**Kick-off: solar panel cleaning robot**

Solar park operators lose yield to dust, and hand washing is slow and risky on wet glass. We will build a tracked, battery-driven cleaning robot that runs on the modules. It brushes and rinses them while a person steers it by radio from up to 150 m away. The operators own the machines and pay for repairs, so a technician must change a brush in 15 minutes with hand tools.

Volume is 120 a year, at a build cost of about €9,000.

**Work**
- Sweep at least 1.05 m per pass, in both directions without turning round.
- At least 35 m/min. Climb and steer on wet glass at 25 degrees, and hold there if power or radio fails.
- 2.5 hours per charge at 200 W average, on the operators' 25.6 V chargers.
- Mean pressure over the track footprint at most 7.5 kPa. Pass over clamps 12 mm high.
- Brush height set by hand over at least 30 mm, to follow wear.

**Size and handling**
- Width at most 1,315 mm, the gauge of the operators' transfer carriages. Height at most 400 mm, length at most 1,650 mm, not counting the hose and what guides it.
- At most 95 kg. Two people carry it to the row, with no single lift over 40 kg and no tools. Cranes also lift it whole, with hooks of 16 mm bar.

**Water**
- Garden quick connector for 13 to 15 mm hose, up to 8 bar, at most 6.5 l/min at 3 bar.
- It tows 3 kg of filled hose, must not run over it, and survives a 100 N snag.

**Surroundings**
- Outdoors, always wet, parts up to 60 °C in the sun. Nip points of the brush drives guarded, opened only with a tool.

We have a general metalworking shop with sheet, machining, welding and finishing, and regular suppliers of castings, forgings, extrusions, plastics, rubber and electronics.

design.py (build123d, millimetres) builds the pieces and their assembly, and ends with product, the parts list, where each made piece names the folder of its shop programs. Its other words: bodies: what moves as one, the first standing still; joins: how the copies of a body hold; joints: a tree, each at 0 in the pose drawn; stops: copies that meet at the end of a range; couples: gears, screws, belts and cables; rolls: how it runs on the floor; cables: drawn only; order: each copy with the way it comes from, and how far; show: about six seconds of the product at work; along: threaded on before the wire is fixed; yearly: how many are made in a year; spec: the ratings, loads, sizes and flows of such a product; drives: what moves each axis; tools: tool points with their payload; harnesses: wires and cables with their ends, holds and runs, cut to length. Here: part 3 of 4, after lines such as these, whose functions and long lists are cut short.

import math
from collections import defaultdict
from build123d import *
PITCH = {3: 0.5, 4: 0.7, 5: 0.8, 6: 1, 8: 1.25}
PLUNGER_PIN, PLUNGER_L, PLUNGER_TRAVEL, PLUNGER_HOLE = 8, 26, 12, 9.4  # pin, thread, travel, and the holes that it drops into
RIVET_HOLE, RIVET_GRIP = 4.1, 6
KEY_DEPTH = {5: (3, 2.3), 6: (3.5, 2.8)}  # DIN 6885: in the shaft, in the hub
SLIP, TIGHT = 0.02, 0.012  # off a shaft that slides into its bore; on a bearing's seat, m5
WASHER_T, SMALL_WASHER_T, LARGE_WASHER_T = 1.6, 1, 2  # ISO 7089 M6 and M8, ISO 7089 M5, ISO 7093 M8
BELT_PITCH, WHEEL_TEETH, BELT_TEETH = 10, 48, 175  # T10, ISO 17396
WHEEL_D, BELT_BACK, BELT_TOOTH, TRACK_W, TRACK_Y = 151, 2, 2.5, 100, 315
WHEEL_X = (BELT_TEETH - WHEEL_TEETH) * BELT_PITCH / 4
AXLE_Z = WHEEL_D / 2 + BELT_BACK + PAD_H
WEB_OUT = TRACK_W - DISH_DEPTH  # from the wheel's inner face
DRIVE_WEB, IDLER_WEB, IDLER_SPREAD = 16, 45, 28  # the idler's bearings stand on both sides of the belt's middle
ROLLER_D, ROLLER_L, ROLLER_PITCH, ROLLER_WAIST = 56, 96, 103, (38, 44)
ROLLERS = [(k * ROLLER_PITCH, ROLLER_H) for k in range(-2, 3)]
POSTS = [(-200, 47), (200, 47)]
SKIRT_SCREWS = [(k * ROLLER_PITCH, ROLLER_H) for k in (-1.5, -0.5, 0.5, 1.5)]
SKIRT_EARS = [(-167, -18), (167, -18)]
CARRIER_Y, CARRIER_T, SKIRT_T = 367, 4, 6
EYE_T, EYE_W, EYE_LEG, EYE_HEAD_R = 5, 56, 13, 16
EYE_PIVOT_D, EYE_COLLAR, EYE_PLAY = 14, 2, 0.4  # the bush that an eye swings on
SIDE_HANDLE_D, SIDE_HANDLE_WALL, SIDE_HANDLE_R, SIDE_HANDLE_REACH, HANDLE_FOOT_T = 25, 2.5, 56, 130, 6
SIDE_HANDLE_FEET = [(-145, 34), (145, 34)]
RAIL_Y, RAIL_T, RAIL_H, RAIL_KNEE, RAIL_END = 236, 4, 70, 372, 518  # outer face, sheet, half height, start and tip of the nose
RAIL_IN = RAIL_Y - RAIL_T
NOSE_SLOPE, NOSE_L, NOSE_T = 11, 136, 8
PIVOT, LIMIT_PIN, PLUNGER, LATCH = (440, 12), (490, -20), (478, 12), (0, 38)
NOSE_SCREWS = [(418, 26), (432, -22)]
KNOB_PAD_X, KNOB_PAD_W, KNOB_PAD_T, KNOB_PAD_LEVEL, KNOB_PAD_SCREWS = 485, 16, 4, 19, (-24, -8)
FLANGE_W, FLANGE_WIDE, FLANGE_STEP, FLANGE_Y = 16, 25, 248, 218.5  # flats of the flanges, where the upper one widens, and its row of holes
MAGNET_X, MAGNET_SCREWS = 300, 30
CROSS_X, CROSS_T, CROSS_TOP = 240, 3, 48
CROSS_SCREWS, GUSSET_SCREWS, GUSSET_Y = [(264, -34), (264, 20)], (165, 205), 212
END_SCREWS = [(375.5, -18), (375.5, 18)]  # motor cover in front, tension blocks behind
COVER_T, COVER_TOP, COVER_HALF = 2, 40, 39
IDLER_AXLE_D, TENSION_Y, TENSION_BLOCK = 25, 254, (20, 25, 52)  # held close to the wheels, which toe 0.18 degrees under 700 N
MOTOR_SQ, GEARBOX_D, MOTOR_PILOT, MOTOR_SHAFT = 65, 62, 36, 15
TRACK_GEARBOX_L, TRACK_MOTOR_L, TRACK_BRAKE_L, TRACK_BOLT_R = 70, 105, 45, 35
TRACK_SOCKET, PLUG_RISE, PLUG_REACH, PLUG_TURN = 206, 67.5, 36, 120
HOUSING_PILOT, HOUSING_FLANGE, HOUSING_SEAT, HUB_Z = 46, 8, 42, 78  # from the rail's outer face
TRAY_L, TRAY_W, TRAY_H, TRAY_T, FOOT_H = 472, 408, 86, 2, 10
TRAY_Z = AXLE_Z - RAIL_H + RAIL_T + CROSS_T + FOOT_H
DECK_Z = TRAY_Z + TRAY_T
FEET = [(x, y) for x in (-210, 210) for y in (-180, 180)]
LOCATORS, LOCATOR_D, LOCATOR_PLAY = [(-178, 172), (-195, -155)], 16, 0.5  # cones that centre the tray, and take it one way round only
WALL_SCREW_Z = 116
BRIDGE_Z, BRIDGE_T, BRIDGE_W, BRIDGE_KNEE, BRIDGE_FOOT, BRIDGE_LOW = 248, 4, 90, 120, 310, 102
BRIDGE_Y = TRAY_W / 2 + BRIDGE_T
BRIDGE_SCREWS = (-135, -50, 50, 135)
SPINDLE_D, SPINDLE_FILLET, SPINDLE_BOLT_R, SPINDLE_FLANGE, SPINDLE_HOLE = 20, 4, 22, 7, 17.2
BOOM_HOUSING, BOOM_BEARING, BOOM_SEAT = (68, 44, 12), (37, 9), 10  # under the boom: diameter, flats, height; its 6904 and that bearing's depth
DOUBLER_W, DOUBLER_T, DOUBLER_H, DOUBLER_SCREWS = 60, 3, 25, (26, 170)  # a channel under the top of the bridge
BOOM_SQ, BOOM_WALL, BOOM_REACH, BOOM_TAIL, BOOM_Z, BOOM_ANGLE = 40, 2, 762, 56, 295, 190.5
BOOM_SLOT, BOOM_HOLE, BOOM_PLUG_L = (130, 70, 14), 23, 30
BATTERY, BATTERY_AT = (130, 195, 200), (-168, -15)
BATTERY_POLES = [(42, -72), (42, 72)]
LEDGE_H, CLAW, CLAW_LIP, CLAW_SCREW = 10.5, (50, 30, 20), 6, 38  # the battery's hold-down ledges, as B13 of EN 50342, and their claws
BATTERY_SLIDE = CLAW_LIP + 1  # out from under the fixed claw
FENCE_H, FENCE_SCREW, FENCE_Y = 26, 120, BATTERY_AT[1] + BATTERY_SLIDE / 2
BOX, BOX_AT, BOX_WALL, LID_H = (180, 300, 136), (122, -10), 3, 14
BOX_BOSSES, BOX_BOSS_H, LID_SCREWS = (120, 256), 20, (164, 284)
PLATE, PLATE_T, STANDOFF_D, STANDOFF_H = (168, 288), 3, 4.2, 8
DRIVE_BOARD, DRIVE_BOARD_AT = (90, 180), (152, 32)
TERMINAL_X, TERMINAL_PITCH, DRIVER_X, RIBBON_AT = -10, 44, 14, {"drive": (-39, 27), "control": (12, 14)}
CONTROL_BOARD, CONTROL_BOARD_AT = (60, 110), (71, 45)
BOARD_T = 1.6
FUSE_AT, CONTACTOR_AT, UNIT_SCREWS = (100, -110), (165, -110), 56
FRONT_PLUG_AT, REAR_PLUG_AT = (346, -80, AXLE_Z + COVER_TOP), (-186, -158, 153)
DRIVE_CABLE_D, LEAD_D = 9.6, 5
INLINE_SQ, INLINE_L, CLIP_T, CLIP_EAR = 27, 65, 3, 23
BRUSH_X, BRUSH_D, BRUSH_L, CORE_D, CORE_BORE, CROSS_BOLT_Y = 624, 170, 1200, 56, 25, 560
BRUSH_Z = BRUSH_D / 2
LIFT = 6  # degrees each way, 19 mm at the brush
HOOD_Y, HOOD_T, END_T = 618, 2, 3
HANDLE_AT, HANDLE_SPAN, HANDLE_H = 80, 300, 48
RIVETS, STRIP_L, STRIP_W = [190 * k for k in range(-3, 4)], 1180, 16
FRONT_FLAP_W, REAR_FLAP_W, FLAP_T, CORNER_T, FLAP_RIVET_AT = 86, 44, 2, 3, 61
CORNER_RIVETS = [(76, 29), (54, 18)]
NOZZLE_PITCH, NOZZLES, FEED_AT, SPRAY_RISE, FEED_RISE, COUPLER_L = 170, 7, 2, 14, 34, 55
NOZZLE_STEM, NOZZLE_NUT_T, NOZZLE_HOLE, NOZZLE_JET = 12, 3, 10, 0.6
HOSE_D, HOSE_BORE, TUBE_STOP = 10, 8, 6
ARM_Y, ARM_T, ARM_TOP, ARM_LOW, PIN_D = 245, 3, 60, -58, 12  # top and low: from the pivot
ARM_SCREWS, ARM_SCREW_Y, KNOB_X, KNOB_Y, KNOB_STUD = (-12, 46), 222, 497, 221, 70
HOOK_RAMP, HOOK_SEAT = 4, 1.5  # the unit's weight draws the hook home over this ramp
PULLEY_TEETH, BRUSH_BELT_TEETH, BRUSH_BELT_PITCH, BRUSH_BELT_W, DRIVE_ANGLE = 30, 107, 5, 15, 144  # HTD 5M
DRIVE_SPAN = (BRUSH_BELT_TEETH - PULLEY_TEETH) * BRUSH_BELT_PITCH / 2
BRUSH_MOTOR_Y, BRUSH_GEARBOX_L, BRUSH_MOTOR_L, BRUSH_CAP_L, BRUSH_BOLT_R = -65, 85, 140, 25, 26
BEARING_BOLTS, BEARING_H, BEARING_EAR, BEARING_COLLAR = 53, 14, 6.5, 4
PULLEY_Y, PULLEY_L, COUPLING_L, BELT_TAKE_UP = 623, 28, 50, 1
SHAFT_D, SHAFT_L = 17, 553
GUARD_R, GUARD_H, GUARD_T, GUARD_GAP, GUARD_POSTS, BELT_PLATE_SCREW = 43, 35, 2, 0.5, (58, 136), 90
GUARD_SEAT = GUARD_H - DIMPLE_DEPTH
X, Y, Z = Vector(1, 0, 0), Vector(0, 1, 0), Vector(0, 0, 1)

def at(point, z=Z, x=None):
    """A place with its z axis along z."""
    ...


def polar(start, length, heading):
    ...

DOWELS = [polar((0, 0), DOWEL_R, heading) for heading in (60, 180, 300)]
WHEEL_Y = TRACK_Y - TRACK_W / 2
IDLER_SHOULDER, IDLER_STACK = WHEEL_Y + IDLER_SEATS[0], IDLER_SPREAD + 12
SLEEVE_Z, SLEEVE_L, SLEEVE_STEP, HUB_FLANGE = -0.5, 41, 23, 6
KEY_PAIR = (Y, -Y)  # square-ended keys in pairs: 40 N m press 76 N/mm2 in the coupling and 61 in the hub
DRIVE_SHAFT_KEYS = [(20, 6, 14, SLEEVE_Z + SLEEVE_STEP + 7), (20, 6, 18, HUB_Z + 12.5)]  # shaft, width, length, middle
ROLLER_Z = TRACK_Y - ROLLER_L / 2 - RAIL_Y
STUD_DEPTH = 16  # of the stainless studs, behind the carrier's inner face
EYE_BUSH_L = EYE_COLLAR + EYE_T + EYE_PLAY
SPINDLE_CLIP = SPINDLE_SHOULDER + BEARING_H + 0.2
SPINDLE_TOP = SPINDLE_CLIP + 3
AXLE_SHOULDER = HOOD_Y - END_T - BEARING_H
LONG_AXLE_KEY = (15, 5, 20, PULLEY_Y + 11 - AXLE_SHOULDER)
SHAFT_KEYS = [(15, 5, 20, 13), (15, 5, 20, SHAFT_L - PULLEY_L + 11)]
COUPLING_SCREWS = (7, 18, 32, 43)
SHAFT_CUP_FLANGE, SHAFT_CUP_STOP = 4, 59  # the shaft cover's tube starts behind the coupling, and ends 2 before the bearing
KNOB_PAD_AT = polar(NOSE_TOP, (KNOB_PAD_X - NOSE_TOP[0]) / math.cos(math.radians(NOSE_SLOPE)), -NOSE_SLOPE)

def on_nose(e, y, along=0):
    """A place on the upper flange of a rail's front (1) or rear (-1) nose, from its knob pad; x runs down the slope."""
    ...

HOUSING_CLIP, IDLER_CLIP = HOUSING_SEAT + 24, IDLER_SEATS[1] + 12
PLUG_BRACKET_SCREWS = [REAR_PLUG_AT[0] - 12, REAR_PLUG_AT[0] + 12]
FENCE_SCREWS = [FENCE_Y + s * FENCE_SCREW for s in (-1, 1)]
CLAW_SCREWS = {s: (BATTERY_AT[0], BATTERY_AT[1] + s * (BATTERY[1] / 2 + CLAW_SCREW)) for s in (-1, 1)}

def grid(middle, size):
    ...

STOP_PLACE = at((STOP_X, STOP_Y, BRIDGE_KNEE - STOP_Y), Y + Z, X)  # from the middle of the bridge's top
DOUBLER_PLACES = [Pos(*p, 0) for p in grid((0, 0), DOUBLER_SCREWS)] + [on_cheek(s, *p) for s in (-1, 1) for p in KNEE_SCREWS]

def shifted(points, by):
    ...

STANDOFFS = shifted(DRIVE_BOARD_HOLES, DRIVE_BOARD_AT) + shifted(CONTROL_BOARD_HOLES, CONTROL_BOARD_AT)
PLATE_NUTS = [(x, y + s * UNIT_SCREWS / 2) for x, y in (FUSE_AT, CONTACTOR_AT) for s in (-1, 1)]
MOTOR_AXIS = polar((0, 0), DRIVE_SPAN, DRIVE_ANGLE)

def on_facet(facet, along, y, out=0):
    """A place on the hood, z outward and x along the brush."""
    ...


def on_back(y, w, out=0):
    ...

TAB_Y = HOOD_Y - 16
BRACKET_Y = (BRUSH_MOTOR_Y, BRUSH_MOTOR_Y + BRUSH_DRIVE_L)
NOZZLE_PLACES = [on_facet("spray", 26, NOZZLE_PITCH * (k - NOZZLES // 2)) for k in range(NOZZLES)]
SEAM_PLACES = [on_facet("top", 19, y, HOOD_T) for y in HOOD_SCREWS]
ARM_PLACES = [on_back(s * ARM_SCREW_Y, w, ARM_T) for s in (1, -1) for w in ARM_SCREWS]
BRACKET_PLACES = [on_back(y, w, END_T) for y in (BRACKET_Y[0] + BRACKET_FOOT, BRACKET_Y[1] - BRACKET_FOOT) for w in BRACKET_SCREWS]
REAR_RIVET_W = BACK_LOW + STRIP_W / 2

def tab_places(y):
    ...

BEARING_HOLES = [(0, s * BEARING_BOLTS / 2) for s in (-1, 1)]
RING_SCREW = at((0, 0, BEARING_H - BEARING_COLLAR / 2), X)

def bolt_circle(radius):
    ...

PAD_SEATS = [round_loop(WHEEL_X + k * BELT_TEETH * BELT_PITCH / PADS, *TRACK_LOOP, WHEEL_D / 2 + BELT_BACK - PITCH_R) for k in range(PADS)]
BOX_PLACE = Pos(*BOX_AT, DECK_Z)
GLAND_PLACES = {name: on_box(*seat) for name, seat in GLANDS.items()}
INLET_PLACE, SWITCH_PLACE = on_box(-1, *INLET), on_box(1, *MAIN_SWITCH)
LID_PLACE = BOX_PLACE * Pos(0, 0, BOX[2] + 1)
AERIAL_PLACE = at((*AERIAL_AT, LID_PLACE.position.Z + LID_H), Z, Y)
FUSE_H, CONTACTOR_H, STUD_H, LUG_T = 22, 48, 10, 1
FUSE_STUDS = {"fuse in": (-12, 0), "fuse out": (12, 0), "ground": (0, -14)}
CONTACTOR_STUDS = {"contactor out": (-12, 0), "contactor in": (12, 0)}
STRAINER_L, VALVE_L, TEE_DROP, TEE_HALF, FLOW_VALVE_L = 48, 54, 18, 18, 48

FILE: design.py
# ---------------------------------------------------------------- where each copy sits, what it moves with, and when it goes in
PLACES, BODIES, JOINS, JOINTS, STOPS, COUPLES, DRIVES, KEY_COPIES = defaultdict(list), defaultdict(list, chassis=[]), [], [], [], [], [], {}


def place(piece, where, body="chassis"):
    PLACES[piece].append(where)
    BODIES[body].append(name := f"{piece}-{len(PLACES[piece])}")
    return name


def out(where):
    return where.z_axis.direction


def put(names, way=Z, travel=60):
    """A step of the order; way is a direction, or a list of moves from the place outward."""
    moves = {"path": way} if isinstance(way, list) else {"from": list(way), "travel": travel}
    return {"put": [names] if isinstance(names, str) else list(names), **moves}


def fit(steps, piece, where, body="chassis", way=None, travel=60):
    """Places a copy and puts it in, from its own +z unless told otherwise."""
    name = place(piece, where, body)
    steps.append(put(name, out(where) if way is None else way, travel))
    return name


def fit_group(steps, name, inner, way, travel=60):
    steps += [{"group": name, "steps": inner}, put("@" + name, way, travel)]


def fasten(steps, screw, places, body="chassis", nut=None, grip=0, detour=()):
    """Screws whose heads bear at places, with lock nuts behind the grip if they need them; the inner of the two may come by a detour.
    Screws in tapped holes, and set screws, go in with medium threadlocker."""
    for where in places:
        fit(steps, screw, where, body, [tuple(out(where) * (int(screw.rpartition("x")[2]) + 4)), *(() if nut else detour)])
        if nut:
            fit(steps, f"Lock nut M{nut}", where * Pos(0, 0, -grip) * FLIP, body, [tuple(out(where) * -12), *detour])


def joint(name, kind, on, where, axis=None, **more):
    JOINTS.append({"name": name, "type": kind, "on": on, "moves": name, "at": list(where.position), "axis": list(out(where) if axis is None else axis), **more})


def fit_bearing(steps, size, where, inner_body, outer_body, way, travel=40):
    rings = [place(f"Bearing {size} inner", where, inner_body), place(f"Bearing {size} outer", where, outer_body)]
    steps.append(put(rings, way, travel))
    return rings


def fit_flange_bearing(steps, where, inner_body, outer_body, turn=90):
    """Gives the place of the inner ring's set screw, which is turned clear of the bolts."""
    inner = where * Rot(0, 0, turn)
    steps.append(put([place("Flange bearing ring", inner, inner_body), place("Flange bearing", where, outer_body)], out(where), 30))
    return inner * RING_SCREW * Pos(0, 0, (15 - SLIP) / 2 + 4)


def fit_key(steps, shaft_place, key, body, ways=(X,)):
    """A key lies snug in its seat, and the hub shuts it in."""
    d, width, length, z = key
    for way in ways:
        fit(steps, f"Key {width}x{length}", shaft_place * at(way * (d / 2 - KEY_DEPTH[width][0]) + Z * z, way, Z), body, travel=10)


def fit_plunger(steps, name, where, *detour):
    steps.append(put([place("Plunger body", where), place("Plunger knob", where, name)], [tuple(out(where) * (PLUNGER_L + PLUNGER_TRAVEL + 2)), *detour]))
    joint(name, "slide", "chassis", where, range=[0, PLUNGER_TRAVEL])  # pulled, a quarter turn parks it, so that both hands can lift the unit


SIDES, ENDS = {1: "left", -1: "right"}, {1: "front", -1: "rear"}
FLIP = Rot(180, 0, 0)


def side(s, x, y, h=0):
    """A place on the left (1) or right (-1) side, z outward and y up."""
    return at((x, s * y, AXLE_Z + h), Y * s, X * -s)


def from_above(s):
    """The way from a rail's inner face, round its flange."""
    return [(0, -40 * s, 0), (0, 0, 200)]


def build_frame(steps):
    for s, hand in SIDES.items():
        rail = []
        fit(rail, f"{hand.title()} rail", Pos(0, s * RAIL_Y, AXLE_Z))
        build_track_drive(rail, s)
        fit_group(steps, f"{hand} rail", rail, [(0, 32 * s, 0), (0, 0, -160)])
        if s == 1:
            for e in ENDS:
                fit(steps, "Cross member", at((e * CROSS_X, 0, AXLE_Z), Z, X * e), way=-Y)
            cover = []
            fit(cover, "Motor cover", Pos(WHEEL_X, 0, AXLE_Z))
            fit_clip(cover, "front")
            fit_group(steps, "motor cover", cover, [(0, -32, 0), (0, 0, 150)])
        fasten(steps, "Button screw M6x16", [side(s, x, RAIL_Y, h) for x, h in END_SCREWS], nut=6, grip=RAIL_T + COVER_T)
        fasten(steps, "Button screw M6x16", [side(s, e * x, RAIL_Y, h) for x, h in CROSS_SCREWS for e in ENDS], nut=6, grip=RAIL_T + CROSS_T, detour=[(0, -40 * s, 0), (0, 0, -150)])
        fasten(steps, "Button screw M6x16", [at((e * x, s * GUSSET_Y, AXLE_Z - RAIL_H), -Z, X) for x in GUSSET_SCREWS for e in ENDS], nut=6, grip=RAIL_T + CROSS_T, detour=from_above(s))
    for p in LOCATORS:
        fit(steps, "Tray locator", Pos(*p, TRAY_Z - FOOT_H))
        fasten(steps, "Button screw M6x14", [at((*p, TRAY_Z - FOOT_H - CROSS_T), -Z)])


def build_noses(steps, s):
    for e, end in ENDS.items():
        fit(steps, "Nose plate A" if s != e else "Nose plate B", side(s, e * PIVOT[0], RAIL_Y, PIVOT[1]))
        fasten(steps, "Countersunk screw M5x20", [side(s, e * x, RAIL_Y + NOSE_T, h) for x, h in NOSE_SCREWS], nut=5, grip=NOSE_T + RAIL_T)
        pad = Pos(0, 0, AXLE_Z) * on_nose(e, s * FLANGE_Y)
        fit(steps, "Knob pad", pad)
        fasten(steps, "Button screw M5x16", [pad * Pos(x, 0, KNOB_PAD_T) for x in KNOB_PAD_SCREWS], nut=5, grip=KNOB_PAD_T + RAIL_T)
        for x, h in (PIVOT, LIMIT_PIN):
            KEY_COPIES[end, s, "pin"] = fit(steps, "Mount pin", side(s, e * x, RAIL_Y, h))
            fit(steps, "Washer M8", side(s, e * x, RAIL_IN, h) * FLIP)
            fit(steps, "Lock nut M8", side(s, e * x, RAIL_IN - WASHER_T, h) * FLIP)
        x, h = PLUNGER
        fit(steps, "Thin nut M16", side(s, e * x, RAIL_Y, h))
        fit(steps, "Thin nut M16", side(s, e * x, RAIL_IN, h) * FLIP)


def drive_axis(s):
    """The drive shaft's place: half a tooth on, as the belt lies."""
    return side(s, WHEEL_X, RAIL_Y) * Rot(0, 0, 180 / WHEEL_TEETH)


def build_track_drive(steps, s):
    body, fixed, axis, cartridge, spindle = f"{SIDES[s]} track", side(s, WHEEL_X, RAIL_Y), drive_axis(s), [], []
    shaft = fit(spindle, "Drive shaft", axis, body)
    housing = fit(cartridge, "Bearing housing", fixed)
    for z in (HOUSING_SEAT + 12, HOUSING_SEAT):
        inner, _ = fit_bearing(spindle, 6004, fixed * Pos(0, 0, z), body, "chassis", Y * -s, 50)
        JOINS.append([inner, shaft, "press"])  # the outer rings slide in, between shoulder and circlip
    JOINS.append([fit(spindle, "Circlip 20", axis * Pos(0, 0, HOUSING_SEAT - 1.2), body, Y * -s), shaft, "snap"])
    fit_key(spindle, axis, DRIVE_SHAFT_KEYS[0], body, KEY_PAIR)
    fit(spindle, "Drive coupling", axis * Pos(0, 0, SLEEVE_Z), body, Y * -s)
    fit_group(cartridge, f"{body} shaft", spindle, Y * s, 80)
    JOINS.append([fit(cartridge, "Circlip 42", fixed * Pos(0, 0, HOUSING_CLIP)), housing, "snap"])
    JOINS.append([fit(cartridge, "Lip seal", fixed * Pos(0, 0, HOUSING_CLIP + 3)), housing, "press"])
    face = at((WHEEL_X, s * RAIL_IN, AXLE_Z), Y * s, Z)
    motor = [place("Track gearbox", face), place("Track output shaft", axis * Pos(0, 0, -RAIL_T), body), place("Track motor", face * Pos(0, 0, -TRACK_GEARBOX_L)), place("Track brake", face)]
    steps.append(put(motor, Y * -s))
    fit_group(steps, f"{body} bearings", cartridge, Y * s, 40)
    fasten(steps, "Cap screw M5x20", [fixed * Pos(*p, HOUSING_FLANGE) for p in bolt_circle(TRACK_BOLT_R)])
    joint(body, "hinge", "chassis", side(s, WHEEL_X, RAIL_Y + HOUSING_SEAT + 12), Y)
    DRIVES.append({"joint": body, "by": motor[:2], "rated": 20, "peak": 40, "speed": 500, "brake": True})  # 0.64 N m x 36 x 0.87; 83 rpm, 40 m/min


def build_idler_axle(steps):
    fit(steps, "Idler axle", at((-WHEEL_X, 0, AXLE_Z), -Y, X), travel=600)
    x = -END_SCREWS[0][0]
    for s in SIDES:
        tensioner = []
        fit(tensioner, "Tension block", at((x, s * RAIL_Y, AXLE_Z), Z, X * s))
        fit(tensioner, "Tension screw", at((x - TENSION_BLOCK[0] / 2, s * TENSION_Y, AXLE_Z), -X, Z), travel=85)
        fit(tensioner, "Nut M8", at((x + TENSION_BLOCK[0] / 2, s * TENSION_Y, AXLE_Z), X, Z), travel=65)  # locks the screw against the block
        fit_group(steps, f"{SIDES[s]} tensioner", tensioner, [(-26, 0, 0), (0, 150 * s, 0)])
        fasten(steps, "Button screw M6x16", [side(s, x, RAIL_IN, h) * FLIP for _, h in END_SCREWS])

def build_track(steps, s):
    hand, way = SIDES[s], Y * s
    body, idler_body, axis = f"{hand} track", f"{hand} idler", drive_axis(s)
    wheel, idler, handle = [], [], []
    hub = fit(wheel, "Wheel hub", axis * Pos(0, 0, HUB_Z), body)
    for p in DOWELS:
        JOINS.append([fit(wheel, "Dowel 8x16", axis * Pos(*p, HUB_Z), body), hub, "press"])
    driver = fit(wheel, "Drive wheel", axis * Pos(0, 0, WHEEL_Y - RAIL_Y), body, travel=100)
    fit_key(steps, axis, DRIVE_SHAFT_KEYS[1], body, KEY_PAIR)
    fit_group(steps, f"{hand} drive wheel", wheel, way, 100)
    fit(steps, "Wheel washer", side(s, WHEEL_X, WHEEL_Y + WEB_OUT), body)
    fasten(steps, "Cap screw M8x20", [side(s, WHEEL_X, WHEEL_Y + WEB_OUT + 3)], body)
    follower = fit(idler, "Idler wheel", side(s, -WHEEL_X, WHEEL_Y), idler_body)
    JOINS.append([fit_bearing(idler, 6004, side(s, -WHEEL_X, IDLER_SHOULDER), "chassis", idler_body, -way, 70)[1], follower, "press"])
    fit(idler, "Idler spacer", side(s, -WHEEL_X, IDLER_SHOULDER + 12), travel=70)
    JOINS.append([fit_bearing(idler, 6004, side(s, -WHEEL_X, IDLER_SHOULDER + IDLER_SPREAD), "chassis", idler_body, way, 70)[1], follower, "press"])
    JOINS.append([fit(idler, "Circlip 42", side(s, -WHEEL_X, WHEEL_Y + IDLER_CLIP), idler_body), follower, "snap"])
    fit_group(steps, f"{hand} idler wheel", idler, way, 100)
    fit(steps, "Large washer M8", side(s, -WHEEL_X, IDLER_SHOULDER + IDLER_STACK))
    fasten(steps, "Button screw M8x16", [side(s, -WHEEL_X, IDLER_SHOULDER + IDLER_STACK + LARGE_WASHER_T)])
    joint(idler_body, "hinge", "chassis", side(s, -WHEEL_X, IDLER_SHOULDER + IDLER_STACK / 2), Y)

    tube = fit(handle, "Side handle", side(s, 0, RAIL_Y + HANDLE_FOOT_T, SIDE_HANDLE_FEET[0][1]))
    for x, h in SIDE_HANDLE_FEET:
        JOINS.append([fit(handle, "Handle foot", side(s, x, RAIL_Y, h), way=-way), tube, "weld"])
    fit_group(steps, f"{hand} handle", handle, way, 60)
    for x, h in POSTS:
        fit(steps, "Carrier post", side(s, x, RAIL_Y, h))
    fasten(steps, "Button screw M8x20", [side(s, x, RAIL_IN, h) * FLIP for x, h in SIDE_HANDLE_FEET + POSTS], detour=from_above(s))
    driven = {idler_body: follower}
    for k, (x, h) in enumerate(ROLLERS, 1):
        name, roller, seat = f"{hand} roller {k}", [], side(s, x, RAIL_Y + ROLLER_Z, h)
        shell = fit(roller, "Road roller", seat, name)
        JOINS.append([fit_bearing(roller, 6001, seat, "chassis", name, -way)[1], shell, "press"])
        fit(roller, "Roller axle", side(s, x, RAIL_Y, h), travel=140)
        JOINS.append([fit_bearing(roller, 6001, seat * Pos(0, 0, ROLLER_L - 8), "chassis", name, way)[1], shell, "press"])
        fit(roller, "Axle spacer", seat * FLIP)
        fit_group(steps, name, roller, way, 150)
        fasten(steps, "Button screw M8x20", [side(s, x, RAIL_IN, h) * FLIP], detour=from_above(s))
        joint(name, "hinge", "chassis", side(s, x, TRACK_Y, h), Y)
        driven[name] = shell
    studs = [place(f"Stud M8x{length}", side(s, x, CARRIER_Y - STUD_DEPTH + length, h)) for (x, h), length in zip(ROLLERS, (35, 40, 40, 40, 35))]
    steps.append(put(studs, way, 30))  # set with strong threadlocker
    steps.append(put([place("Washer M8", side(s, x, CARRIER_Y - WASHER_T, h)) for x, h in ROLLERS], way, 30))

    belt = place("Track belt", at((-WHEEL_X, s * TRACK_Y + TRACK_W / 2, AXLE_Z), -Y, X))
    steps.append({"put": [belt], "in_place": "wound"})  # an endless belt, worked on from the side with the idler axle slack; it and its pads circulate
    pads = defaultdict(list)
    for (x, h), heading in PAD_SEATS:
        a, b = polar((0, 0), 1, heading)
        pads[a, 0, b].append(pad := place("Track pad", at((x - WHEEL_X, s * TRACK_Y, AXLE_Z + h), (a, 0, b), (b, 0, -a))))
        JOINS.append([pad, belt, "glue"])
    steps += [put(names, normal, 20) for normal, names in pads.items()]  # primed and bonded in a jig before the belt goes on
    COUPLES.extend({"follows": name, "drive": body, "between": [copy, driver], "belt": belt} for name, copy in driven.items())


def close_track(steps, s):
    hand, way, skirt_y, carrier = SIDES[s], Y * s, CARRIER_Y + CARRIER_T, []
    face = skirt_y + SKIRT_T
    row = lambda piece, points, y: put([place(piece, side(s, x, y, h)) for x, h in points], way, 30)
    fit(carrier, "Roller carrier", side(s, 0, CARRIER_Y))
    fit(carrier, "Side skirt", side(s, 0, skirt_y))
    carrier += [row("Washer M5", SKIRT_SCREWS, face), row("Eye spacer", SKIRT_EARS, skirt_y), row("Washer M8", SKIRT_EARS, face)]
    fasten(carrier, "Cap screw M5x20", [side(s, x, face + SMALL_WASHER_T, h) for x, h in SKIRT_SCREWS], nut=5, grip=SMALL_WASHER_T + SKIRT_T + CARRIER_T)
    fasten(carrier, "Button screw M8x25", [side(s, x, face + WASHER_T, h) for x, h in SKIRT_EARS], nut=8, grip=WASHER_T + SKIRT_T + CARRIER_T)
    fit_group(steps, f"{hand} carrier", carrier, way, 60)
    steps.append(row("Eye spacer", ROLLERS[1:-1], skirt_y))
    for points, y in ((ROLLERS[1:-1], face), ([ROLLERS[0], ROLLERS[-1]], skirt_y)):
        steps += [row("Washer M8", points, y), row("Lock nut M8", points, y + WASHER_T)]
    for e, end in ENDS.items():
        name, pivot = f"{end} {hand} eye", side(s, e * POSTS[1][0], skirt_y, POSTS[1][1])
        eye = []
        fit(eye, "Eye bush", pivot)
        fit(eye, "Lifting eye", pivot * Pos(0, 0, EYE_COLLAR), name)
        fit(eye, "Large washer M8", pivot * Pos(0, 0, EYE_BUSH_L))
        fit_group(steps, name, eye, way, 40)
        fasten(steps, "Cap screw M8x30", [pivot * Pos(0, 0, EYE_BUSH_L + LARGE_WASHER_T)])
        joint(name, "hinge", "chassis", pivot * Pos(0, 0, EYE_COLLAR + EYE_T / 2), holds_by="hand")  # swung up for the sling, it falls back


PLATE_Z = DECK_Z + BOX_BOSS_H
BOARD_Z = PLATE_Z + STANDOFF_H
STUDS = {name: (copy, (middle[0] + x, middle[1] + y, PLATE_Z + PLATE_T + high))
         for copy, middle, high, studs in (("Fuse block-1", FUSE_AT, FUSE_H, FUSE_STUDS), ("Contactor-1", CONTACTOR_AT, CONTACTOR_H, CONTACTOR_STUDS)) for name, (x, y) in studs.items()}


def build_switching_box(steps):
    panel = []
    plate = fit(panel, "Mounting plate", Pos(*BOX_AT, PLATE_Z))
    posts = [place("Standoff M3x8", Pos(*p, PLATE_Z)) for p in STANDOFFS]
    nuts = [place("Clinch nut M4", Pos(*p, PLATE_Z) * FLIP) for p in PLATE_NUTS]
    panel.append(put(posts + nuts, -Z, 12))
    JOINS.extend([name, plate, "press"] for name in posts + nuts)  # all self-clinching
    JOINS.append([fit(panel, "Thermal pad", Pos(DRIVE_BOARD_AT[0] + DRIVER_X, DRIVE_BOARD_AT[1], PLATE_Z + PLATE_T)), plate, "glue"])
    fit(panel, "Drive board", Pos(*DRIVE_BOARD_AT, BOARD_Z))
    fit(panel, "Control board", Pos(*CONTROL_BOARD_AT, BOARD_Z))
    fasten(panel, "Button screw M3x6", [Pos(*p, BOARD_Z + BOARD_T) for p in STANDOFFS])
    fit(panel, "Fuse block", Pos(*FUSE_AT, PLATE_Z + PLATE_T))
    fit(panel, "Contactor", Pos(*CONTACTOR_AT, PLATE_Z + PLATE_T))
    fasten(panel, "Button screw M4x10", [Pos(*p, PLATE_Z + PLATE_T + 4) for p in PLATE_NUTS])
    fit(steps, "Switching box", BOX_PLACE)
    fit_group(steps, "mounting plate", panel[:3], Z, 150)
    fasten(steps, "Button screw M4x10", [Pos(*p, PLATE_Z + PLATE_T) for p in grid(BOX_AT, BOX_BOSSES)])
    steps += panel[3:]
    for name, where in GLAND_PLACES.items():
        KEY_COPIES[name, "gland"] = fit(steps, "Small gland" if name in ("valve", "stop") else "Cable gland", where)
        fit(steps, "Gland nut", where * Pos(0, 0, -BOX_WALL) * FLIP, travel=10)
    fit(steps, "Battery socket", INLET_PLACE)
    fit(steps, "Panel nut M22", INLET_PLACE * Pos(0, 0, -BOX_WALL) * FLIP, travel=20)
    fit(steps, "Main switch", SWITCH_PLACE, way=-X, travel=20)
    fit(steps, "Panel nut M22", SWITCH_PLACE)
    fit(steps, "Main switch knob", SWITCH_PLACE, "main switch")
    joint("main switch", "hinge", "chassis", SWITCH_PLACE, range=[0, 90], holds_by=["Main switch-1", "Main switch knob-1"])
    for name, (_, point) in STUDS.items():
        KEY_COPIES["last stud nut"] = fit(steps, "Lock nut M5", Pos(point) * Pos(0, 0, LUG_T * (2 if name == "ground" else 1)), travel=120)


def close_switching_box(steps):
    rim, lid = BOX_PLACE * Pos(0, 0, BOX[2]), []
    fit(steps, "Box gasket", rim)
    fit(lid, "Box lid", LID_PLACE)
    fit(lid, "Receiver", AERIAL_PLACE, way=-Z, travel=20)
    fit(lid, "Aerial", AERIAL_PLACE)
    fit_group(steps, "box lid", lid, Z)
    fasten(steps, "Cap screw M4x20", [rim * Pos(*p, LID_H - 3) for p in grid((0, 0), LID_SCREWS)])


HOSE_DROOP = 22
BOOM_PLACE = Location((0, 0, BOOM_Z), (0, 0, BOOM_ANGLE))
BOOM_TIP = BOOM_PLACE * at((BOOM_REACH, 0, 0), X, Z)
LEADER_END = BOOM_PLACE * at((BOOM_REACH + 150, 0, -18), (math.cos(math.radians(HOSE_DROOP)), 0, -math.sin(math.radians(HOSE_DROOP))), Y)
ELBOW_PLACE = BOOM_PLACE * Pos(0, 0, BRIDGE_Z + SPINDLE_TOP - BOOM_Z)
STRAINER_Z = BRIDGE_Z - BRIDGE_T - DOUBLER_T - 1
VALVE_Z = STRAINER_Z - STRAINER_L
FLOW_VALVES = {ENDS[s]: at((0, s * TEE_HALF, VALVE_Z - VALVE_L - TEE_DROP), Y * s, -X) for s in ENDS}
STOP_BUTTON = Pos(0, 0, BRIDGE_Z) * STOP_PLACE


def build_bridge(steps):
    fit(steps, "Bridge", Pos(0, 0, BRIDGE_Z))
    fit(steps, "Bridge doubler", Pos(0, 0, BRIDGE_Z), way=-Z, travel=160)
    fasten(steps, "Button screw M5x16", [Pos(0, 0, BRIDGE_Z) * where for where in DOUBLER_PLACES], nut=5, grip=BRIDGE_T + DOUBLER_T)
    fit(steps, "Boom spindle", Pos(0, 0, BRIDGE_Z))
    fasten(steps, "Button screw M5x25", [Pos(*p, BRIDGE_Z + SPINDLE_FLANGE) for p in bolt_circle(SPINDLE_BOLT_R)], nut=5, grip=SPINDLE_FLANGE + BRIDGE_T + DOUBLER_T)
    for piece, z in (("Strainer", STRAINER_Z), ("Water valve", VALVE_Z), ("Water tee", VALVE_Z - VALVE_L)):  # all pipe threads are set with anaerobic sealant
        fit(steps, piece, Pos(0, 0, z), way=-Z)
    for where in FLOW_VALVES.values():
        fit(steps, "Flow valve", where, travel=20)
    steps.append(put([place("Stop button", STOP_BUTTON), place("Stop button head", STOP_BUTTON, "stop button")], out(STOP_BUTTON)))
    fit(steps, "Stop button nut", STOP_BUTTON * Pos(0, 0, -BRIDGE_T) * FLIP, travel=36)
    joint("stop button", "slide", "chassis", STOP_BUTTON, -out(STOP_BUTTON), range=[0, 4])


def build_boom(steps):
    boom, lower, tip, underside = [], [], [], BOOM_PLACE * Pos(0, 0, -BOOM_SQ / 2)
    fit(boom, "Boom", BOOM_PLACE, "boom")
    housing = fit(lower, "Boom bearing housing", underside, "boom")
    JOINS.append([fit_bearing(lower, 6904, underside * Pos(0, 0, -BOOM_SEAT), "chassis", "boom", Z)[1], housing, "press"])  # its inner ring floats on the spindle
    fit_group(boom, "lower boom bearing", lower, -Z, 30)
    boom.append(put([place("Boom sleeve", BOOM_PLACE * Pos(s * BEARING_BOLTS / 2, 0, -BOOM_SQ / 2), "boom") for s in (-1, 1)]))
    lock = fit_flange_bearing(boom, BOOM_PLACE * Pos(0, 0, BOOM_SQ / 2), "chassis", "boom")
    fasten(boom, "Cap screw M6x60", [BOOM_PLACE * Pos(s * BEARING_BOLTS / 2, 0, BOOM_SQ / 2 + BEARING_EAR) for s in (-1, 1)], "boom")
    fit(tip, "Boom plug", BOOM_TIP * Pos(0, 0, -BOOM_PLUG_L / 2), "boom")
    fit(tip, "Push-in fitting", BOOM_TIP * Pos(0, 0, -BOOM_PLUG_L) * FLIP, "boom")
    fit(tip, "Inlet nipple", BOOM_TIP, "boom")
    fit_group(boom, "boom tip", tip, out(BOOM_TIP), 70)
    fasten(boom, "Button screw M5x8", [BOOM_PLACE * at((BOOM_REACH - BOOM_PLUG_L / 2, s * BOOM_SQ / 2, 0), Y * s) for s in (-1, 1)], "boom")
    fit_group(steps, "boom", boom, Z, 90)  # the bearings' bolts are tightened once the spindle has lined them up
    fit(steps, "Set screw M3x4", lock, travel=10)
    JOINS.append([fit(steps, "Circlip 15", Pos(0, 0, BRIDGE_Z + SPINDLE_CLIP)), "Boom spindle-1", "snap"])
    steps.append(put([place("Rotary stem", Pos(0, 0, BRIDGE_Z + SPINDLE_TOP)), place("Rotary elbow", ELBOW_PLACE, "boom")]))
    joint("boom", "hinge", "chassis", BOOM_PLACE, holds_by="load")  # the hose swings it


CLIPS = {"front": at(FRONT_PLUG_AT, Z, Y), "rear": at(REAR_PLUG_AT, Z, X)}
INLINE = {end: CLIPS[end] * at((way * reach, 0, CLIP_T + INLINE_SQ / 2), X * way, Z) for end, way, reach in (("front", 1, 34), ("rear", -1, 12))}  # mating faces, z toward the brush's cable


def fit_clip(steps, end):
    clip = fit(steps, "Plug clip", CLIPS[end])
    fasten(steps, "Button screw M5x12", [CLIPS[end] * Pos(0, CLIP_EAR, -TRAY_T) * FLIP], nut=5, grip=CLIP_T + TRAY_T)
    KEY_COPIES[end, "clip"] = clip


def fit_claw(steps, s, screw):
    top = Pos(*CLAW_SCREWS[s], DECK_Z + CLAW[2])
    fit(steps, "Battery claw", at((*CLAW_SCREWS[s], DECK_Z), Z, Y * s) * Pos(-CLAW_SCREW, 0, 0), way=[(0, 20 * s, 0), (0, 0, 200)])
    fit(steps, "Washer M6", top)
    fit(steps, screw, top * Pos(0, 0, WASHER_T))


def build_central_unit(steps):
    box, bridge = [], []
    tray = fit(steps, "Tray", Pos(0, 0, TRAY_Z))
    for p in CLAW_SCREWS.values():
        JOINS.append([fit(steps, "Clinch nut M6", at((*p, TRAY_Z), -Z), travel=10), tray, "press"])
    fit_claw(steps, -1, "Cap screw M6x30")
    steps.append(put([place("Tray foot", Pos(*p, TRAY_Z)) for p in FEET], -Z, 20))
    steps.append(put([place("Lock nut M6", Pos(*p, DECK_Z)) for p in FEET], Z, 20))
    fit(steps, "Battery fence", Pos(TRAY_T - TRAY_L / 2, FENCE_Y, WALL_SCREW_Z))
    fasten(steps, "Button screw M5x12", [at((-TRAY_L / 2, y, WALL_SCREW_Z), -X) for y in FENCE_SCREWS], nut=5, grip=2 * TRAY_T)
    fit(steps, "Plug bracket", Pos(REAR_PLUG_AT[0], TRAY_T - TRAY_W / 2, WALL_SCREW_Z))
    fasten(steps, "Button screw M5x12", [at((x, -TRAY_W / 2, WALL_SCREW_Z), -Y) for x in PLUG_BRACKET_SCREWS], nut=5, grip=2 * TRAY_T, detour=[(60, 0, 0), (0, 0, 150)])
    fit_clip(steps, "rear")
    build_switching_box(box)
    close_switching_box(box)
    fit_group(steps, "switching box", box, Z, 150)
    fasten(steps, "Button screw M5x10", [at((*p, TRAY_Z), -Z) for p in grid(BOX_AT, BOX_BOSSES)])
    build_bridge(bridge)
    fit_group(steps, "bridge", bridge, [(-8, 0, 0), (0, 0, 200)])
    fasten(steps, "Countersunk screw M5x16", [at((x, s * BRIDGE_Y, WALL_SCREW_Z), Y * s) for x in BRIDGE_SCREWS for s in SIDES], nut=5, grip=BRIDGE_T + TRAY_T, detour=[(0, 0, 40), (450, 0, 0)])


def unit_place(e):
    """The middle of the front (1) or rear (-1) brush."""
    return at((e * BRUSH_X, 0, BRUSH_Z), Z, X * e)


def belt_plane(y):
    """At a brush unit's drive end: z outward, x from the brush to the motor shaft."""
    return at((0, -y, 0), -Y, (MOTOR_AXIS[0], 0, MOTOR_AXIS[1]))


BRUSH_MOTOR_PLACE = at((MOTOR_AXIS[0], BRUSH_MOTOR_Y, MOTOR_AXIS[1]), -Y, -X)
FEED_PLACE = NOZZLE_PLACES[NOZZLES // 2 + FEED_AT] * Pos(0, 0, FEED_RISE)
KNOB_Z = AXLE_Z + polar(KNOB_PAD_AT, KNOB_PAD_T, 90 - NOSE_SLOPE)[1] + 3
KNOB_TURNS = 6
GUARDS = {1: "Clear belt guard", -1: "Belt guard"}  # one form for both belts; the front pulleys stay in view behind clear sheet


def build_brush_unit(steps, e):
    end, unit = ENDS[e], unit_place(e)
    frame, brush, drive, along = f"{end} lift", f"{end} brush", f"{end} brush drive", Y * e
    here = lambda places: [unit * p for p in places]
    spray, gearmotor, hood, roller, belt_drive, locks = [], [], [], [], [], {}

    def rivet(into, places, kind="Blind rivet"):
        names = [place(kind, unit * p, frame) for p in places]
        into.append(put(names, out(unit * places[0]), 15))

    fit(steps, "Back panel", unit, frame)
    hem = unit * on_back(0, REAR_RIVET_W, -HOOD_T) * FLIP
    fit(steps, "Rear flap", hem, frame)
    fit(steps, "Clamp strip", hem * Pos(0, 0, FLAP_T), frame)
    rivet(steps, [on_back(y, REAR_RIVET_W) for y in RIVETS])
    for k, (s, hand) in enumerate(SIDES.items()):
        arm, seat = [], unit * Pos(PIVOT[0] - BRUSH_X, s * ARM_Y, AXLE_Z + PIVOT[1] - BRUSH_Z)
        plate = KEY_COPIES[end, s * e, "arm"] = fit(arm, f"{hand.title()} arm", seat, frame)
        JOINS.append([fit(arm, "Clinch nut M6", seat * at((KNOB_X - PIVOT[0], s * (KNOB_Y - ARM_Y), ARM_TOP - ARM_T), -Z), frame, travel=10), plate, "press"])
        fit_group(steps, f"{end} {hand} arm", arm, X * -e, 40)
        fasten(steps, "Button screw M6x14", here(ARM_PLACES[2 * k:2 * k + 2]), frame, 6, ARM_T + HOOD_T)

    for k, where in enumerate(here(NOZZLE_PLACES)):
        if k:
            fit(spray, "Spray tube", where * at((-TUBE_STOP, 0, SPRAY_RISE), -X), frame, along, 20)
        piece = "Spray elbow" if k in (0, NOZZLES - 1) else "Spray feed tee" if k == NOZZLES // 2 + FEED_AT else "Spray tee"
        fit(spray, piece, where * Rot(0, 0, 180 * (k == NOZZLES - 1)), frame, along, 20)
    fit_group(steps, f"{end} spray line", spray, out(unit * NOZZLE_PLACES[0]), 20)
    for piece, depth in (("Nozzle nut", HOOD_T), ("Nozzle", HOOD_T + NOZZLE_NUT_T + 0.5)):
        steps.append(put([place(piece, p * Pos(0, 0, -depth) * FLIP, frame) for p in here(NOZZLE_PLACES)], -out(unit * NOZZLE_PLACES[0]), 15))
    fit(steps, "Quick coupling", unit * FEED_PLACE, frame, travel=20)

    face, shaft_axis = unit * BRUSH_MOTOR_PLACE, lambda y: unit * belt_plane(y) * Pos(DRIVE_SPAN, 0, 0)
    motor = [place("Brush gearbox", face, frame), place("Brush output shaft", shaft_axis(-BRUSH_MOTOR_Y), drive), place("Brush motor", face * Pos(0, 0, -BRUSH_GEARBOX_L), frame), place("Brush motor cap", face, frame)]
    gearmotor.append(put(motor))
    for piece, y, s in (("Gearbox bracket", BRACKET_Y[0], -1), ("Motor bracket", BRACKET_Y[1], 1)):
        fit(gearmotor, piece, unit * Pos(MOTOR_AXIS[0], y, MOTOR_AXIS[1]), frame, along * s)
    fasten(gearmotor, "Button screw M5x12", [unit * at((u, BRACKET_Y[1] + END_T, w), Y) for u, w in shifted(bolt_circle(BRUSH_BOLT_R), MOTOR_AXIS)], frame)
    shaft_y = PULLEY_Y + PULLEY_L - SHAFT_L
    sleeve = shaft_axis(shaft_y - COUPLING_L / 2)
    fit(gearmotor, "Shaft coupling", sleeve, drive)
    keyed = []
    fit(keyed, "Extension shaft", shaft_axis(shaft_y), drive)
    fit_key(keyed, shaft_axis(shaft_y), SHAFT_KEYS[0], drive)
    fit_group(gearmotor, f"{end} extension shaft", keyed, -along, 40)
    for z in COUPLING_SCREWS:
        fit(gearmotor, "Set screw M5x8", sleeve * at((0, MOTOR_SHAFT / 2 + 8, z), Y), drive, travel=12)
    cover, collar = [], face * Pos(0, 0, END_T)
    cup = fit(cover, "Shaft cover cup", collar, frame)
    JOINS.append([fit(cover, "Shaft cover tube", collar * Pos(0, 0, SHAFT_CUP_STOP), frame), cup, "weld"])
    fit_group(gearmotor, f"{end} shaft cover", cover, -along, 600)
    fasten(gearmotor, "Button screw M5x16", [collar * Pos(*p, SHAFT_CUP_FLANGE) for p in bolt_circle(BRUSH_BOLT_R)], frame)  # they hold the gearbox to its bracket too
    fit_group(steps, f"{end} gearmotor", gearmotor, X * -e, 150)
    fasten(steps, "Button screw M6x14", here(BRACKET_PLACES), frame, 6, END_T + HOOD_T)

    fit(hood, "Hood", unit, frame)
    fit(hood, "Hood handle", unit * on_facet("top", HANDLE_AT, 0, HOOD_T), frame)
    fasten(hood, "Button screw M8x12", [unit * on_facet("top", HANDLE_AT, s * HANDLE_SPAN / 2) * FLIP for s in (-1, 1)], frame)
    lip = unit * on_facet("lip", FLAP_RIVET_AT, 0, HOOD_T)
    fit(hood, "Front flap", lip, frame)
    fit(hood, "Clamp strip", lip * Pos(0, 0, FLAP_T), frame)
    rivet(hood, [on_facet("lip", FLAP_RIVET_AT, y, RIVET_GRIP) for y in RIVETS])
    fit_group(steps, f"{end} hood", hood, out(unit * SEAM_PLACES[0]), 60)
    fasten(steps, "Button screw M5x12", here(SEAM_PLACES), frame, 5, 2 * HOOD_T)

    brush_axis = lambda y: unit * belt_plane(y) * Rot(0, 0, 180 / PULLEY_TEETH)
    roller.append(put([place("Brush core", brush_axis(0), brush), place("Bristles", brush_axis(0), brush)]))
    fit(roller, "Long brush axle", brush_axis(AXLE_SHOULDER), brush, travel=70)
    fit(roller, "Short brush axle", brush_axis(-AXLE_SHOULDER) * FLIP, brush, travel=70)
    fasten(roller, "Cap screw M8x70", [brush_axis(s * CROSS_BOLT_Y) * at(X * (CORE_D / 2 - 1.5), X) for s in (-1, 1)], brush, 8, CORE_D - 3)
    for s in (1, -1):
        cheek, thick = [], END_T if s == 1 else 2 * END_T
        fit(cheek, "Idle end plate" if s == 1 else "Drive end plate", unit * Pos(0, s * HOOD_Y, 0), frame)
        fit(cheek, "Corner flap", unit * at((0, s * (HOOD_Y - END_T - CORNER_T / 2), 0), -Y, X), frame, along * -s)
        rivet(cheek, [at((u, s * (HOOD_Y - RIVET_GRIP), w), Y * -s) for u, w in CORNER_RIVETS], "Large head rivet")
        if s == -1:
            outer = unit * belt_plane(HOOD_Y)
            fit(cheek, "Belt plate", outer, frame)
            locks[drive] = fit_flange_bearing(cheek, outer * Location((DRIVE_SPAN, 0, 0), (180, 0, 90)), drive, frame, -90)
            fasten(cheek, "Button screw M6x20", [outer * Pos(DRIVE_SPAN, y, END_T) for _, y in BEARING_HOLES], frame, 6, END_T + BEARING_EAR)
            fasten(cheek, "Button screw M5x16", [outer * Pos(BELT_PLATE_SCREW, 0, END_T)], frame, 5, thick)
            for x, under in zip(GUARD_POSTS, (END_T, 0)):
                fit(cheek, "Guard post", outer * Pos(x, 0, END_T), frame)
                fasten(cheek, "Button screw M5x12", [outer * Pos(x, 0, -under) * FLIP], frame)
        lock = fit_flange_bearing(cheek, unit * at((0, s * (HOOD_Y - END_T), 0), Y * -s, Z), brush, frame, 180)
        if s == -1:  # the idle end floats: its plate slides off, and the brush comes off the long axle after one bolt
            locks[brush] = lock
        fasten(cheek, "Button screw M6x20", [unit * at((u, s * (HOOD_Y - END_T - BEARING_EAR), w), Y * -s) for u, w in BEARING_HOLES], frame, 6, thick + BEARING_EAR)
        fit_group(steps, f"{end} {'idle' if s == 1 else 'drive'} end", cheek, along * s, 70)
        for where in here(tab_places(s * TAB_Y)):  # the nuts come up from below, past the brush's end
            fasten(steps, "Button screw M5x12", [where], frame, 5, HOOD_T + END_T, [(e * (BRUSH_X - CORE_D) - where.position.X, 0, 0), (0, 0, -200)])
        if s == 1:
            fit_group(steps, f"{end} roller", roller, -along, 1300)
    for body, where in locks.items():
        fit(steps, "Set screw M3x4", where, body, travel=10)

    fit_key(steps, brush_axis(AXLE_SHOULDER), LONG_AXLE_KEY, brush)
    fit_key(steps, shaft_axis(shaft_y), SHAFT_KEYS[1], drive)
    seats = {brush: brush_axis(PULLEY_Y), drive: shaft_axis(PULLEY_Y)}
    pulleys = [place("Pulley", where, body) for body, where in seats.items()]
    belt = place("Brush belt", unit * belt_plane(PULLEY_Y + 10.5), frame)
    belt_drive += [put(pulleys), {"put": [belt], "in_place": "wound"}]  # endless: hung on both pulleys before they slide on
    fit_group(steps, f"{end} belt drive", belt_drive, -along, 40)
    for body, where in seats.items():
        fit(steps, "Set screw M5x8", where * at((0, MOTOR_SHAFT / 2 + 8, 4), Y), body, travel=9)
    guard = unit * belt_plane(HOOD_Y + END_T)
    fit(steps, GUARDS[e], guard, frame)
    fasten(steps, "Button screw M5x10", [guard * Pos(x, 0, GUARD_SEAT) for x in GUARD_POSTS], frame)

    knobs = [f"{end} {SIDES[s * e]} knob" for s in SIDES]
    joint(frame, "hinge", "chassis", Pos(e * PIVOT[0], 0, AXLE_Z + PIVOT[1]), -along, range=[-LIFT, LIFT], after={knob: 360 * (KNOB_TURNS + 1) for knob in knobs})
    STOPS.extend({"joint": frame, "at": angle, "between": [KEY_COPIES[end, 1, "arm"], KEY_COPIES[end, 1, "pin"]]} for angle in (-LIFT, LIFT))
    joint(drive, "hinge", frame, shaft_axis(HOOD_Y - BEARING_H / 2), -along)
    joint(brush, "hinge", frame, unit, -along)
    COUPLES.append({"follows": brush, "drive": drive, "between": pulleys, "belt": belt})
    DRIVES.append({"joint": drive, "by": motor[:2], "rated": 5, "peak": 10, "speed": 1800})  # 0.57 N m x 10 x 0.9; 300 rpm


def fit_height_knobs(steps, e):
    end, frame = ENDS[e], f"{ENDS[e]} lift"
    for s in SIDES:
        knob, tip = f"{end} {SIDES[s * e]} knob", unit_place(e) * Pos(KNOB_X - BRUSH_X, s * KNOB_Y, KNOB_Z - BRUSH_Z)
        screw, lock = [], f"{knob} nut"
        fit(screw, "Height knob", tip, knob)
        nut = fit(screw, "Knurled nut M6", tip * Pos(0, 0, AXLE_Z + PIVOT[1] + ARM_TOP - KNOB_Z), lock, -Z)
        fit_group(steps, knob, screw, Z)
        joint(knob, "screw", frame, tip, pitch=PITCH[6], range=[-360 * (KNOB_TURNS - 1), 360 * (KNOB_TURNS + 1)], after={frame: LIFT, lock: 360 * KNOB_TURNS},
              holds_by=[nut, KEY_COPIES[end, s * e, "arm"]])
        joint(lock, "screw", knob, PLACES["Knurled nut M6"][-1], pitch=PITCH[6], range=[0, 360 * KNOB_TURNS])


def build_robot():
    steps, central = [], []
    build_frame(steps)
    build_idler_axle(steps)
    for s in SIDES:
        build_noses(steps, s)
        for e in ENDS:
            fit(steps, "Cover magnet", Pos(e * MAGNET_X, s * FLANGE_Y, AXLE_Z + RAIL_H - RAIL_T), way=[(0, 0, -6), *from_above(s)])
            fasten(steps, "Button screw M4x10", [Pos(e * MAGNET_X + k * MAGNET_SCREWS / 2, s * FLANGE_Y, AXLE_Z + RAIL_H) for k in (-1, 1)])
        build_track(steps, s)
        close_track(steps, s)
    build_central_unit(central)
    fit_group(steps, "central unit", central, Z, 200)
    for s, hand in SIDES.items():
        fit(steps, "Thin nut M16", side(s, LATCH[0], RAIL_IN, LATCH[1]) * FLIP, way=[(0, -12 * s, 0), (200, 0, 0), (0, 0, 10), *from_above(s)])
        fit_plunger(steps, f"{hand} latch", side(s, LATCH[0], RAIL_Y, LATCH[1]), (0, 0, -36), (0, 200 * s, 0))
    for e, end in ENDS.items():
        unit = []
        build_brush_unit(unit, e)
        fit_group(steps, f"{end} brush unit", unit, [(HOOK_RAMP * e, 0, -HOOK_SEAT), (200 * e, 0, 0)])
        fit_height_knobs(steps, e)
        for s, hand in SIDES.items():  # set to depth with the unit hung on
            fit_plunger(steps, f"{end} {hand} plunger", side(s, e * PLUNGER[0], RAIL_Y + NOSE_T - PLUNGER_L, PLUNGER[1]) * FLIP, (-80 * e, 0, 0), *from_above(s))
    for where in MOTOR_PLUGS.values():
        fit(steps, "Motor plug", where, travel=20)
    for end, where in INLINE.items():
        JOINS.append([fit(steps, "Inline socket", where * FLIP, way=Z, travel=30), KEY_COPIES[end, "clip"], "clamp"])
        fit(steps, "Inline plug", where, travel=20)
    JOINS.append([fit(steps, "Battery", Pos(*BATTERY_AT, DECK_Z), way=[(0, BATTERY_SLIDE, 0), (0, 0, 250)]), "Tray-1", "rests"])
    fit_claw(steps, 1, "Claw knob")
    for p in shifted(BATTERY_POLES, BATTERY_AT):
        lug = Pos(*p, DECK_Z + BATTERY[2] + 5 + LUG_T)
        fit(steps, "Washer M6", lug, travel=20)
        fit(steps, "Pole bolt M6x12", lug * Pos(0, 0, WASHER_T), travel=20)
    fit(steps, "Battery plug", INLET_PLACE, way=[(-76.2, 0, 0), (0, 0, 200)])
    for p in shifted(BATTERY_POLES, BATTERY_AT):
        JOINS.append([fit(steps, "Pole cap", Pos(*p, DECK_Z + BATTERY[2] + 5), travel=20), "Battery-1", "press"])
    build_boom(steps)
    JOINS.append([fit(steps, "Hose connector", BOOM_TIP, "boom"), "Inlet nipple-1", "clamp"])  # its sprung claws catch in the nipple's groove
    return steps


MOTOR_PLUGS = {SIDES[s]: Location((WHEEL_X, s * (RAIL_IN - TRACK_SOCKET), AXLE_Z), (0, 0, PLUG_TURN)) for s in SIDES}
ORDER = build_robot()


# ---------------------------------------------------------------- wiring and hoses
# +24V          battery 25.6 V (50 A, 100 A for 10 s) > 40 A fuse > main switch > contactor > drive board J5, all in 10 mm2;
#               8 A on average, 38 A at full load, 58 A in a hard turn and 76 A with all motors at their limit, for seconds
# +24V_CONTROL  battery > 3 A fuse > second pole of the main switch > control board J1; 1.5 A
# +24V_RUN      +24V_CONTROL through the stop button (J3) and the receiver's relay (J6); feeds contactor coil (J4, 0.2 A), water valve (J5, 0.3 A) and brakes (0.9 A)
# +5V           a short-proof 1 A converter on each board: controller and receiver; current amplifiers and Hall encoders
# Track motors  10 A, limited to 20 A, with brake and two-channel encoder: drive board J1 (left) and J2 (right), track cables
# Brush motors  9 A, limited to 18 A, with encoder: drive board J3 (front) and J4 (rear), brush cables and leads
# Each motor has a 15 A fuse of its own ahead of its 2.5 mm2 cores.
# The stop button, or a lost radio link, cuts +24V_RUN: the motors lose their supply, the brakes close and the water shuts.
HARNESSES, IN_OPEN_BOX = [], KEY_COPIES["last stud nut"]

TRACK_AMPS, BRUSH_AMPS, CONTROL_AMPS = 10, 9, 1.5
FULL_LOAD = 2 * (TRACK_AMPS + BRUSH_AMPS)
RED_LEAD, BLACK_LEAD = "10 mm2 silicone red", "10 mm2 silicone black"
TRACK_PINS, BRUSH_PINS, INLINE_PINS = "12345678", "14578", "14562"
# M23 insert 3 + PE + 5: the motor on the 2 mm contacts 1 and 3, the brake's feed on 4; encoder and brake return on the 1 mm contacts 5 to 9 (A to E).
# PE (2) stays free, so that neither pole of the battery lies on the frame.
MOTOR_PINS = "14956783"
VALVE_PINS, STOP_PINS = "43", "12"  # M8, IEC 61076-2-104: the 3-pole insert has contacts 1, 3 and 4, and the coil lies on 4 and 3


def end_at(copy, by, where, **more):
    return {"on": copy, "by": by, "at": list(where.position), "out": list(out(where)), **more}


def on_board(name, ref, **more):
    return {"board": f"{name} board-1", "ref": ref, **more}


def stud(name, way, stacked=0):
    copy, point = STUDS[name]
    return end_at(copy, "ring M5", at(Vector(point) + Z * stacked * LUG_T, way), row=list(Z))


def inlet_pole(s):
    return end_at("Battery socket-1", "screw", INLET_PLACE * Pos(5 * s, 0, -18) * FLIP)


def switch_pole(x, z):
    return end_at("Main switch-1", "ferrule", at(SWITCH_PLACE.position + Vector(x, -20, z), -Y))


def loom(name, ends, runs, wires, after=IN_OPEN_BOX, **more):
    HARNESSES.append({"name": name, "after": after, "ends": ends, "runs": runs, "wires": wires, **more})


def power_link(name, a, via, b):
    loom(name, {"a": a, "b": b}, [["a", *via, "b"]], [["BATTERY+", "a.1", "b.1", RED_LEAD, FULL_LOAD]])


def line(name, after, a, via, b, cable, **holds):
    HARNESSES.append({"name": name, "after": after, "ends": {"a": a, "b": b}, "holds": holds, "runs": [["a", *via, "b"]], "cables": [{"from": "a", "to": "b", **cable}]})


def gland(name):
    where = GLAND_PLACES[name] * Pos(0, 0, 8)
    return {"by": KEY_COPIES[name, "gland"], "at": list(where.position), "along": list(out(where))}


def motor_cores(channel, track):
    name, amps = channel.upper(), TRACK_AMPS if track else BRUSH_AMPS
    cores = [(f"{name}_A", "brown 2.5 mm2", amps), track and ("BRAKE", "grey 0.5 mm2", 0.5), track and ("GND", "pink 0.5 mm2", 0.5), ("+5V", "red", 0.02),
             (f"{name}_HALL_A", "white", 0.01), track and (f"{name}_HALL_B", "yellow", 0.01), ("GND", "black", 0.02), (f"{name}_B", "blue 2.5 mm2", amps)]
    return [core for core in cores if core]


def hybrid(cores, first, second):
    """Two power cores beside screened signal cores, whose screen lies on the encoder's ground in the box, simplified. first, second: the pins at its ends."""
    return {"kind": f"{len(cores)}x0.34 screened PUR motor cable", "d": DRIVE_CABLE_D, "cores": [[net, a, b, colour, amps] for a, b, (net, colour, amps) in zip(first, second, cores)]}


def twin_cable(first, second, pins, amps):
    return {"kind": "2x0.25 PUR cable", "d": LEAD_D, "cores": [[first, "1", pins[0], "brown", amps], [second, "2", pins[1], "blue", amps]]}


def wire_switching_box():
    power_link("Inlet link", inlet_pole(1), [115, [78, -72, 135], [56, -100, 104]], stud("fuse in", -X))
    power_link("Fuse link", stud("fuse out", Y), [125, [130, -76, 115], [160, -68, 146]], switch_pole(-30, -10))
    power_link("Switch link", switch_pole(-12, -10), [75, [195, -68, 135]], stud("contactor in", Y))
    loom("Drive supply", {"a": on_board("Drive", "J5", by="ring M5", out=[-1, 0, 0]), "b": stud("contactor out", Y - X)}, [["a", 125, "b"]], [["+24V", "a.1", "b.1", RED_LEAD, FULL_LOAD]])
    loom("Drive return", {"a": on_board("Drive", "J6", by="ring M5", out=[-1, 0, 0]), "b": stud("ground", X, 1)}, [["a", 205, [100, -80, 130], [135, -110, 115], "b"]], [["GND", "a.1", "b.1", BLACK_LEAD, FULL_LOAD]])
    loom("Ground link", {"a": inlet_pole(-1), "b": stud("ground", -X)}, [["a", 120, [76, -100, 140], [62, -126, 110], "b"]], [["GND", "a.1", "b.1", BLACK_LEAD, FULL_LOAD]])
    tabs = [end_at("Fuse block-1", "spade 4.8", at((FUSE_AT[0] + x, FUSE_AT[1] + 20, PLATE_Z + 12), Y)) for x in (0, -14)]
    loom("Control fuse link", {"a": tabs[0], "b": switch_pole(-12, 10)}, [["a", 190, [98, -62, 115], [150, -82, 160], "b"]], [["+24V_CONTROL", "a.1", "b.1", "AWG20 orange", CONTROL_AMPS]])
    loom("Control supply", {"board": on_board("Control", "J1"), "plus": switch_pole(-30, 10), "minus": tabs[1]},
         [["board", 190, [70, -20, 130], [140, -58, 156], "plus"], ["board", 100, [72, -30, 105], "minus"]],
         [["+24V_CONTROL", "board.1", "plus.1", "AWG20 orange", CONTROL_AMPS], ["GND", "board.2", "minus.1", "AWG20 black", CONTROL_AMPS]])
    loom("Coil lead", {"board": on_board("Control", "J4"), "coil": end_at("Contactor-1", "lead", at((*polar(CONTACTOR_AT, 21, 135), PLATE_Z + 12), Y - X))},
         [{"via": ["board", 140, [88, -35, 100], [120, -70, 84], "coil"], "cover": "twisted"}],
         [["+24V_RUN", "board.1", "coil.1", "AWG22 orange", 0.2], ["COIL", "board.3", "coil.2", "AWG22 violet", 0.2]])
    loom("Radio lead", {"board": on_board("Control", "J6"), "radio": end_at("Receiver-1", "lead", AERIAL_PLACE * Pos(0, 0, -BOX_WALL - 20) * FLIP)},
         [{"via": ["board", 190, [85, 70, 135], [115, 30, 135], "radio"], "cover": "twisted"}],
         [["+24V_ARMED", "board.1", "radio.1", "AWG22 orange", CONTROL_AMPS], ["+24V_RUN", "board.2", "radio.2", "AWG22 violet", CONTROL_AMPS],
          ["GND", "board.3", "radio.3", "AWG26 black", 0.05], ["RADIO", "board.4", "radio.4", "AWG26 white"], ["+5V", "board.5", "radio.5", "AWG26 red", 0.05]])
    line("Ribbon", IN_OPEN_BOX, on_board("Control", "J2", exit=[1, 0, 0]), [25], on_board("Drive", "J7", exit=[-1, 0, 0]), {"kind": "ribbon 26-way"})
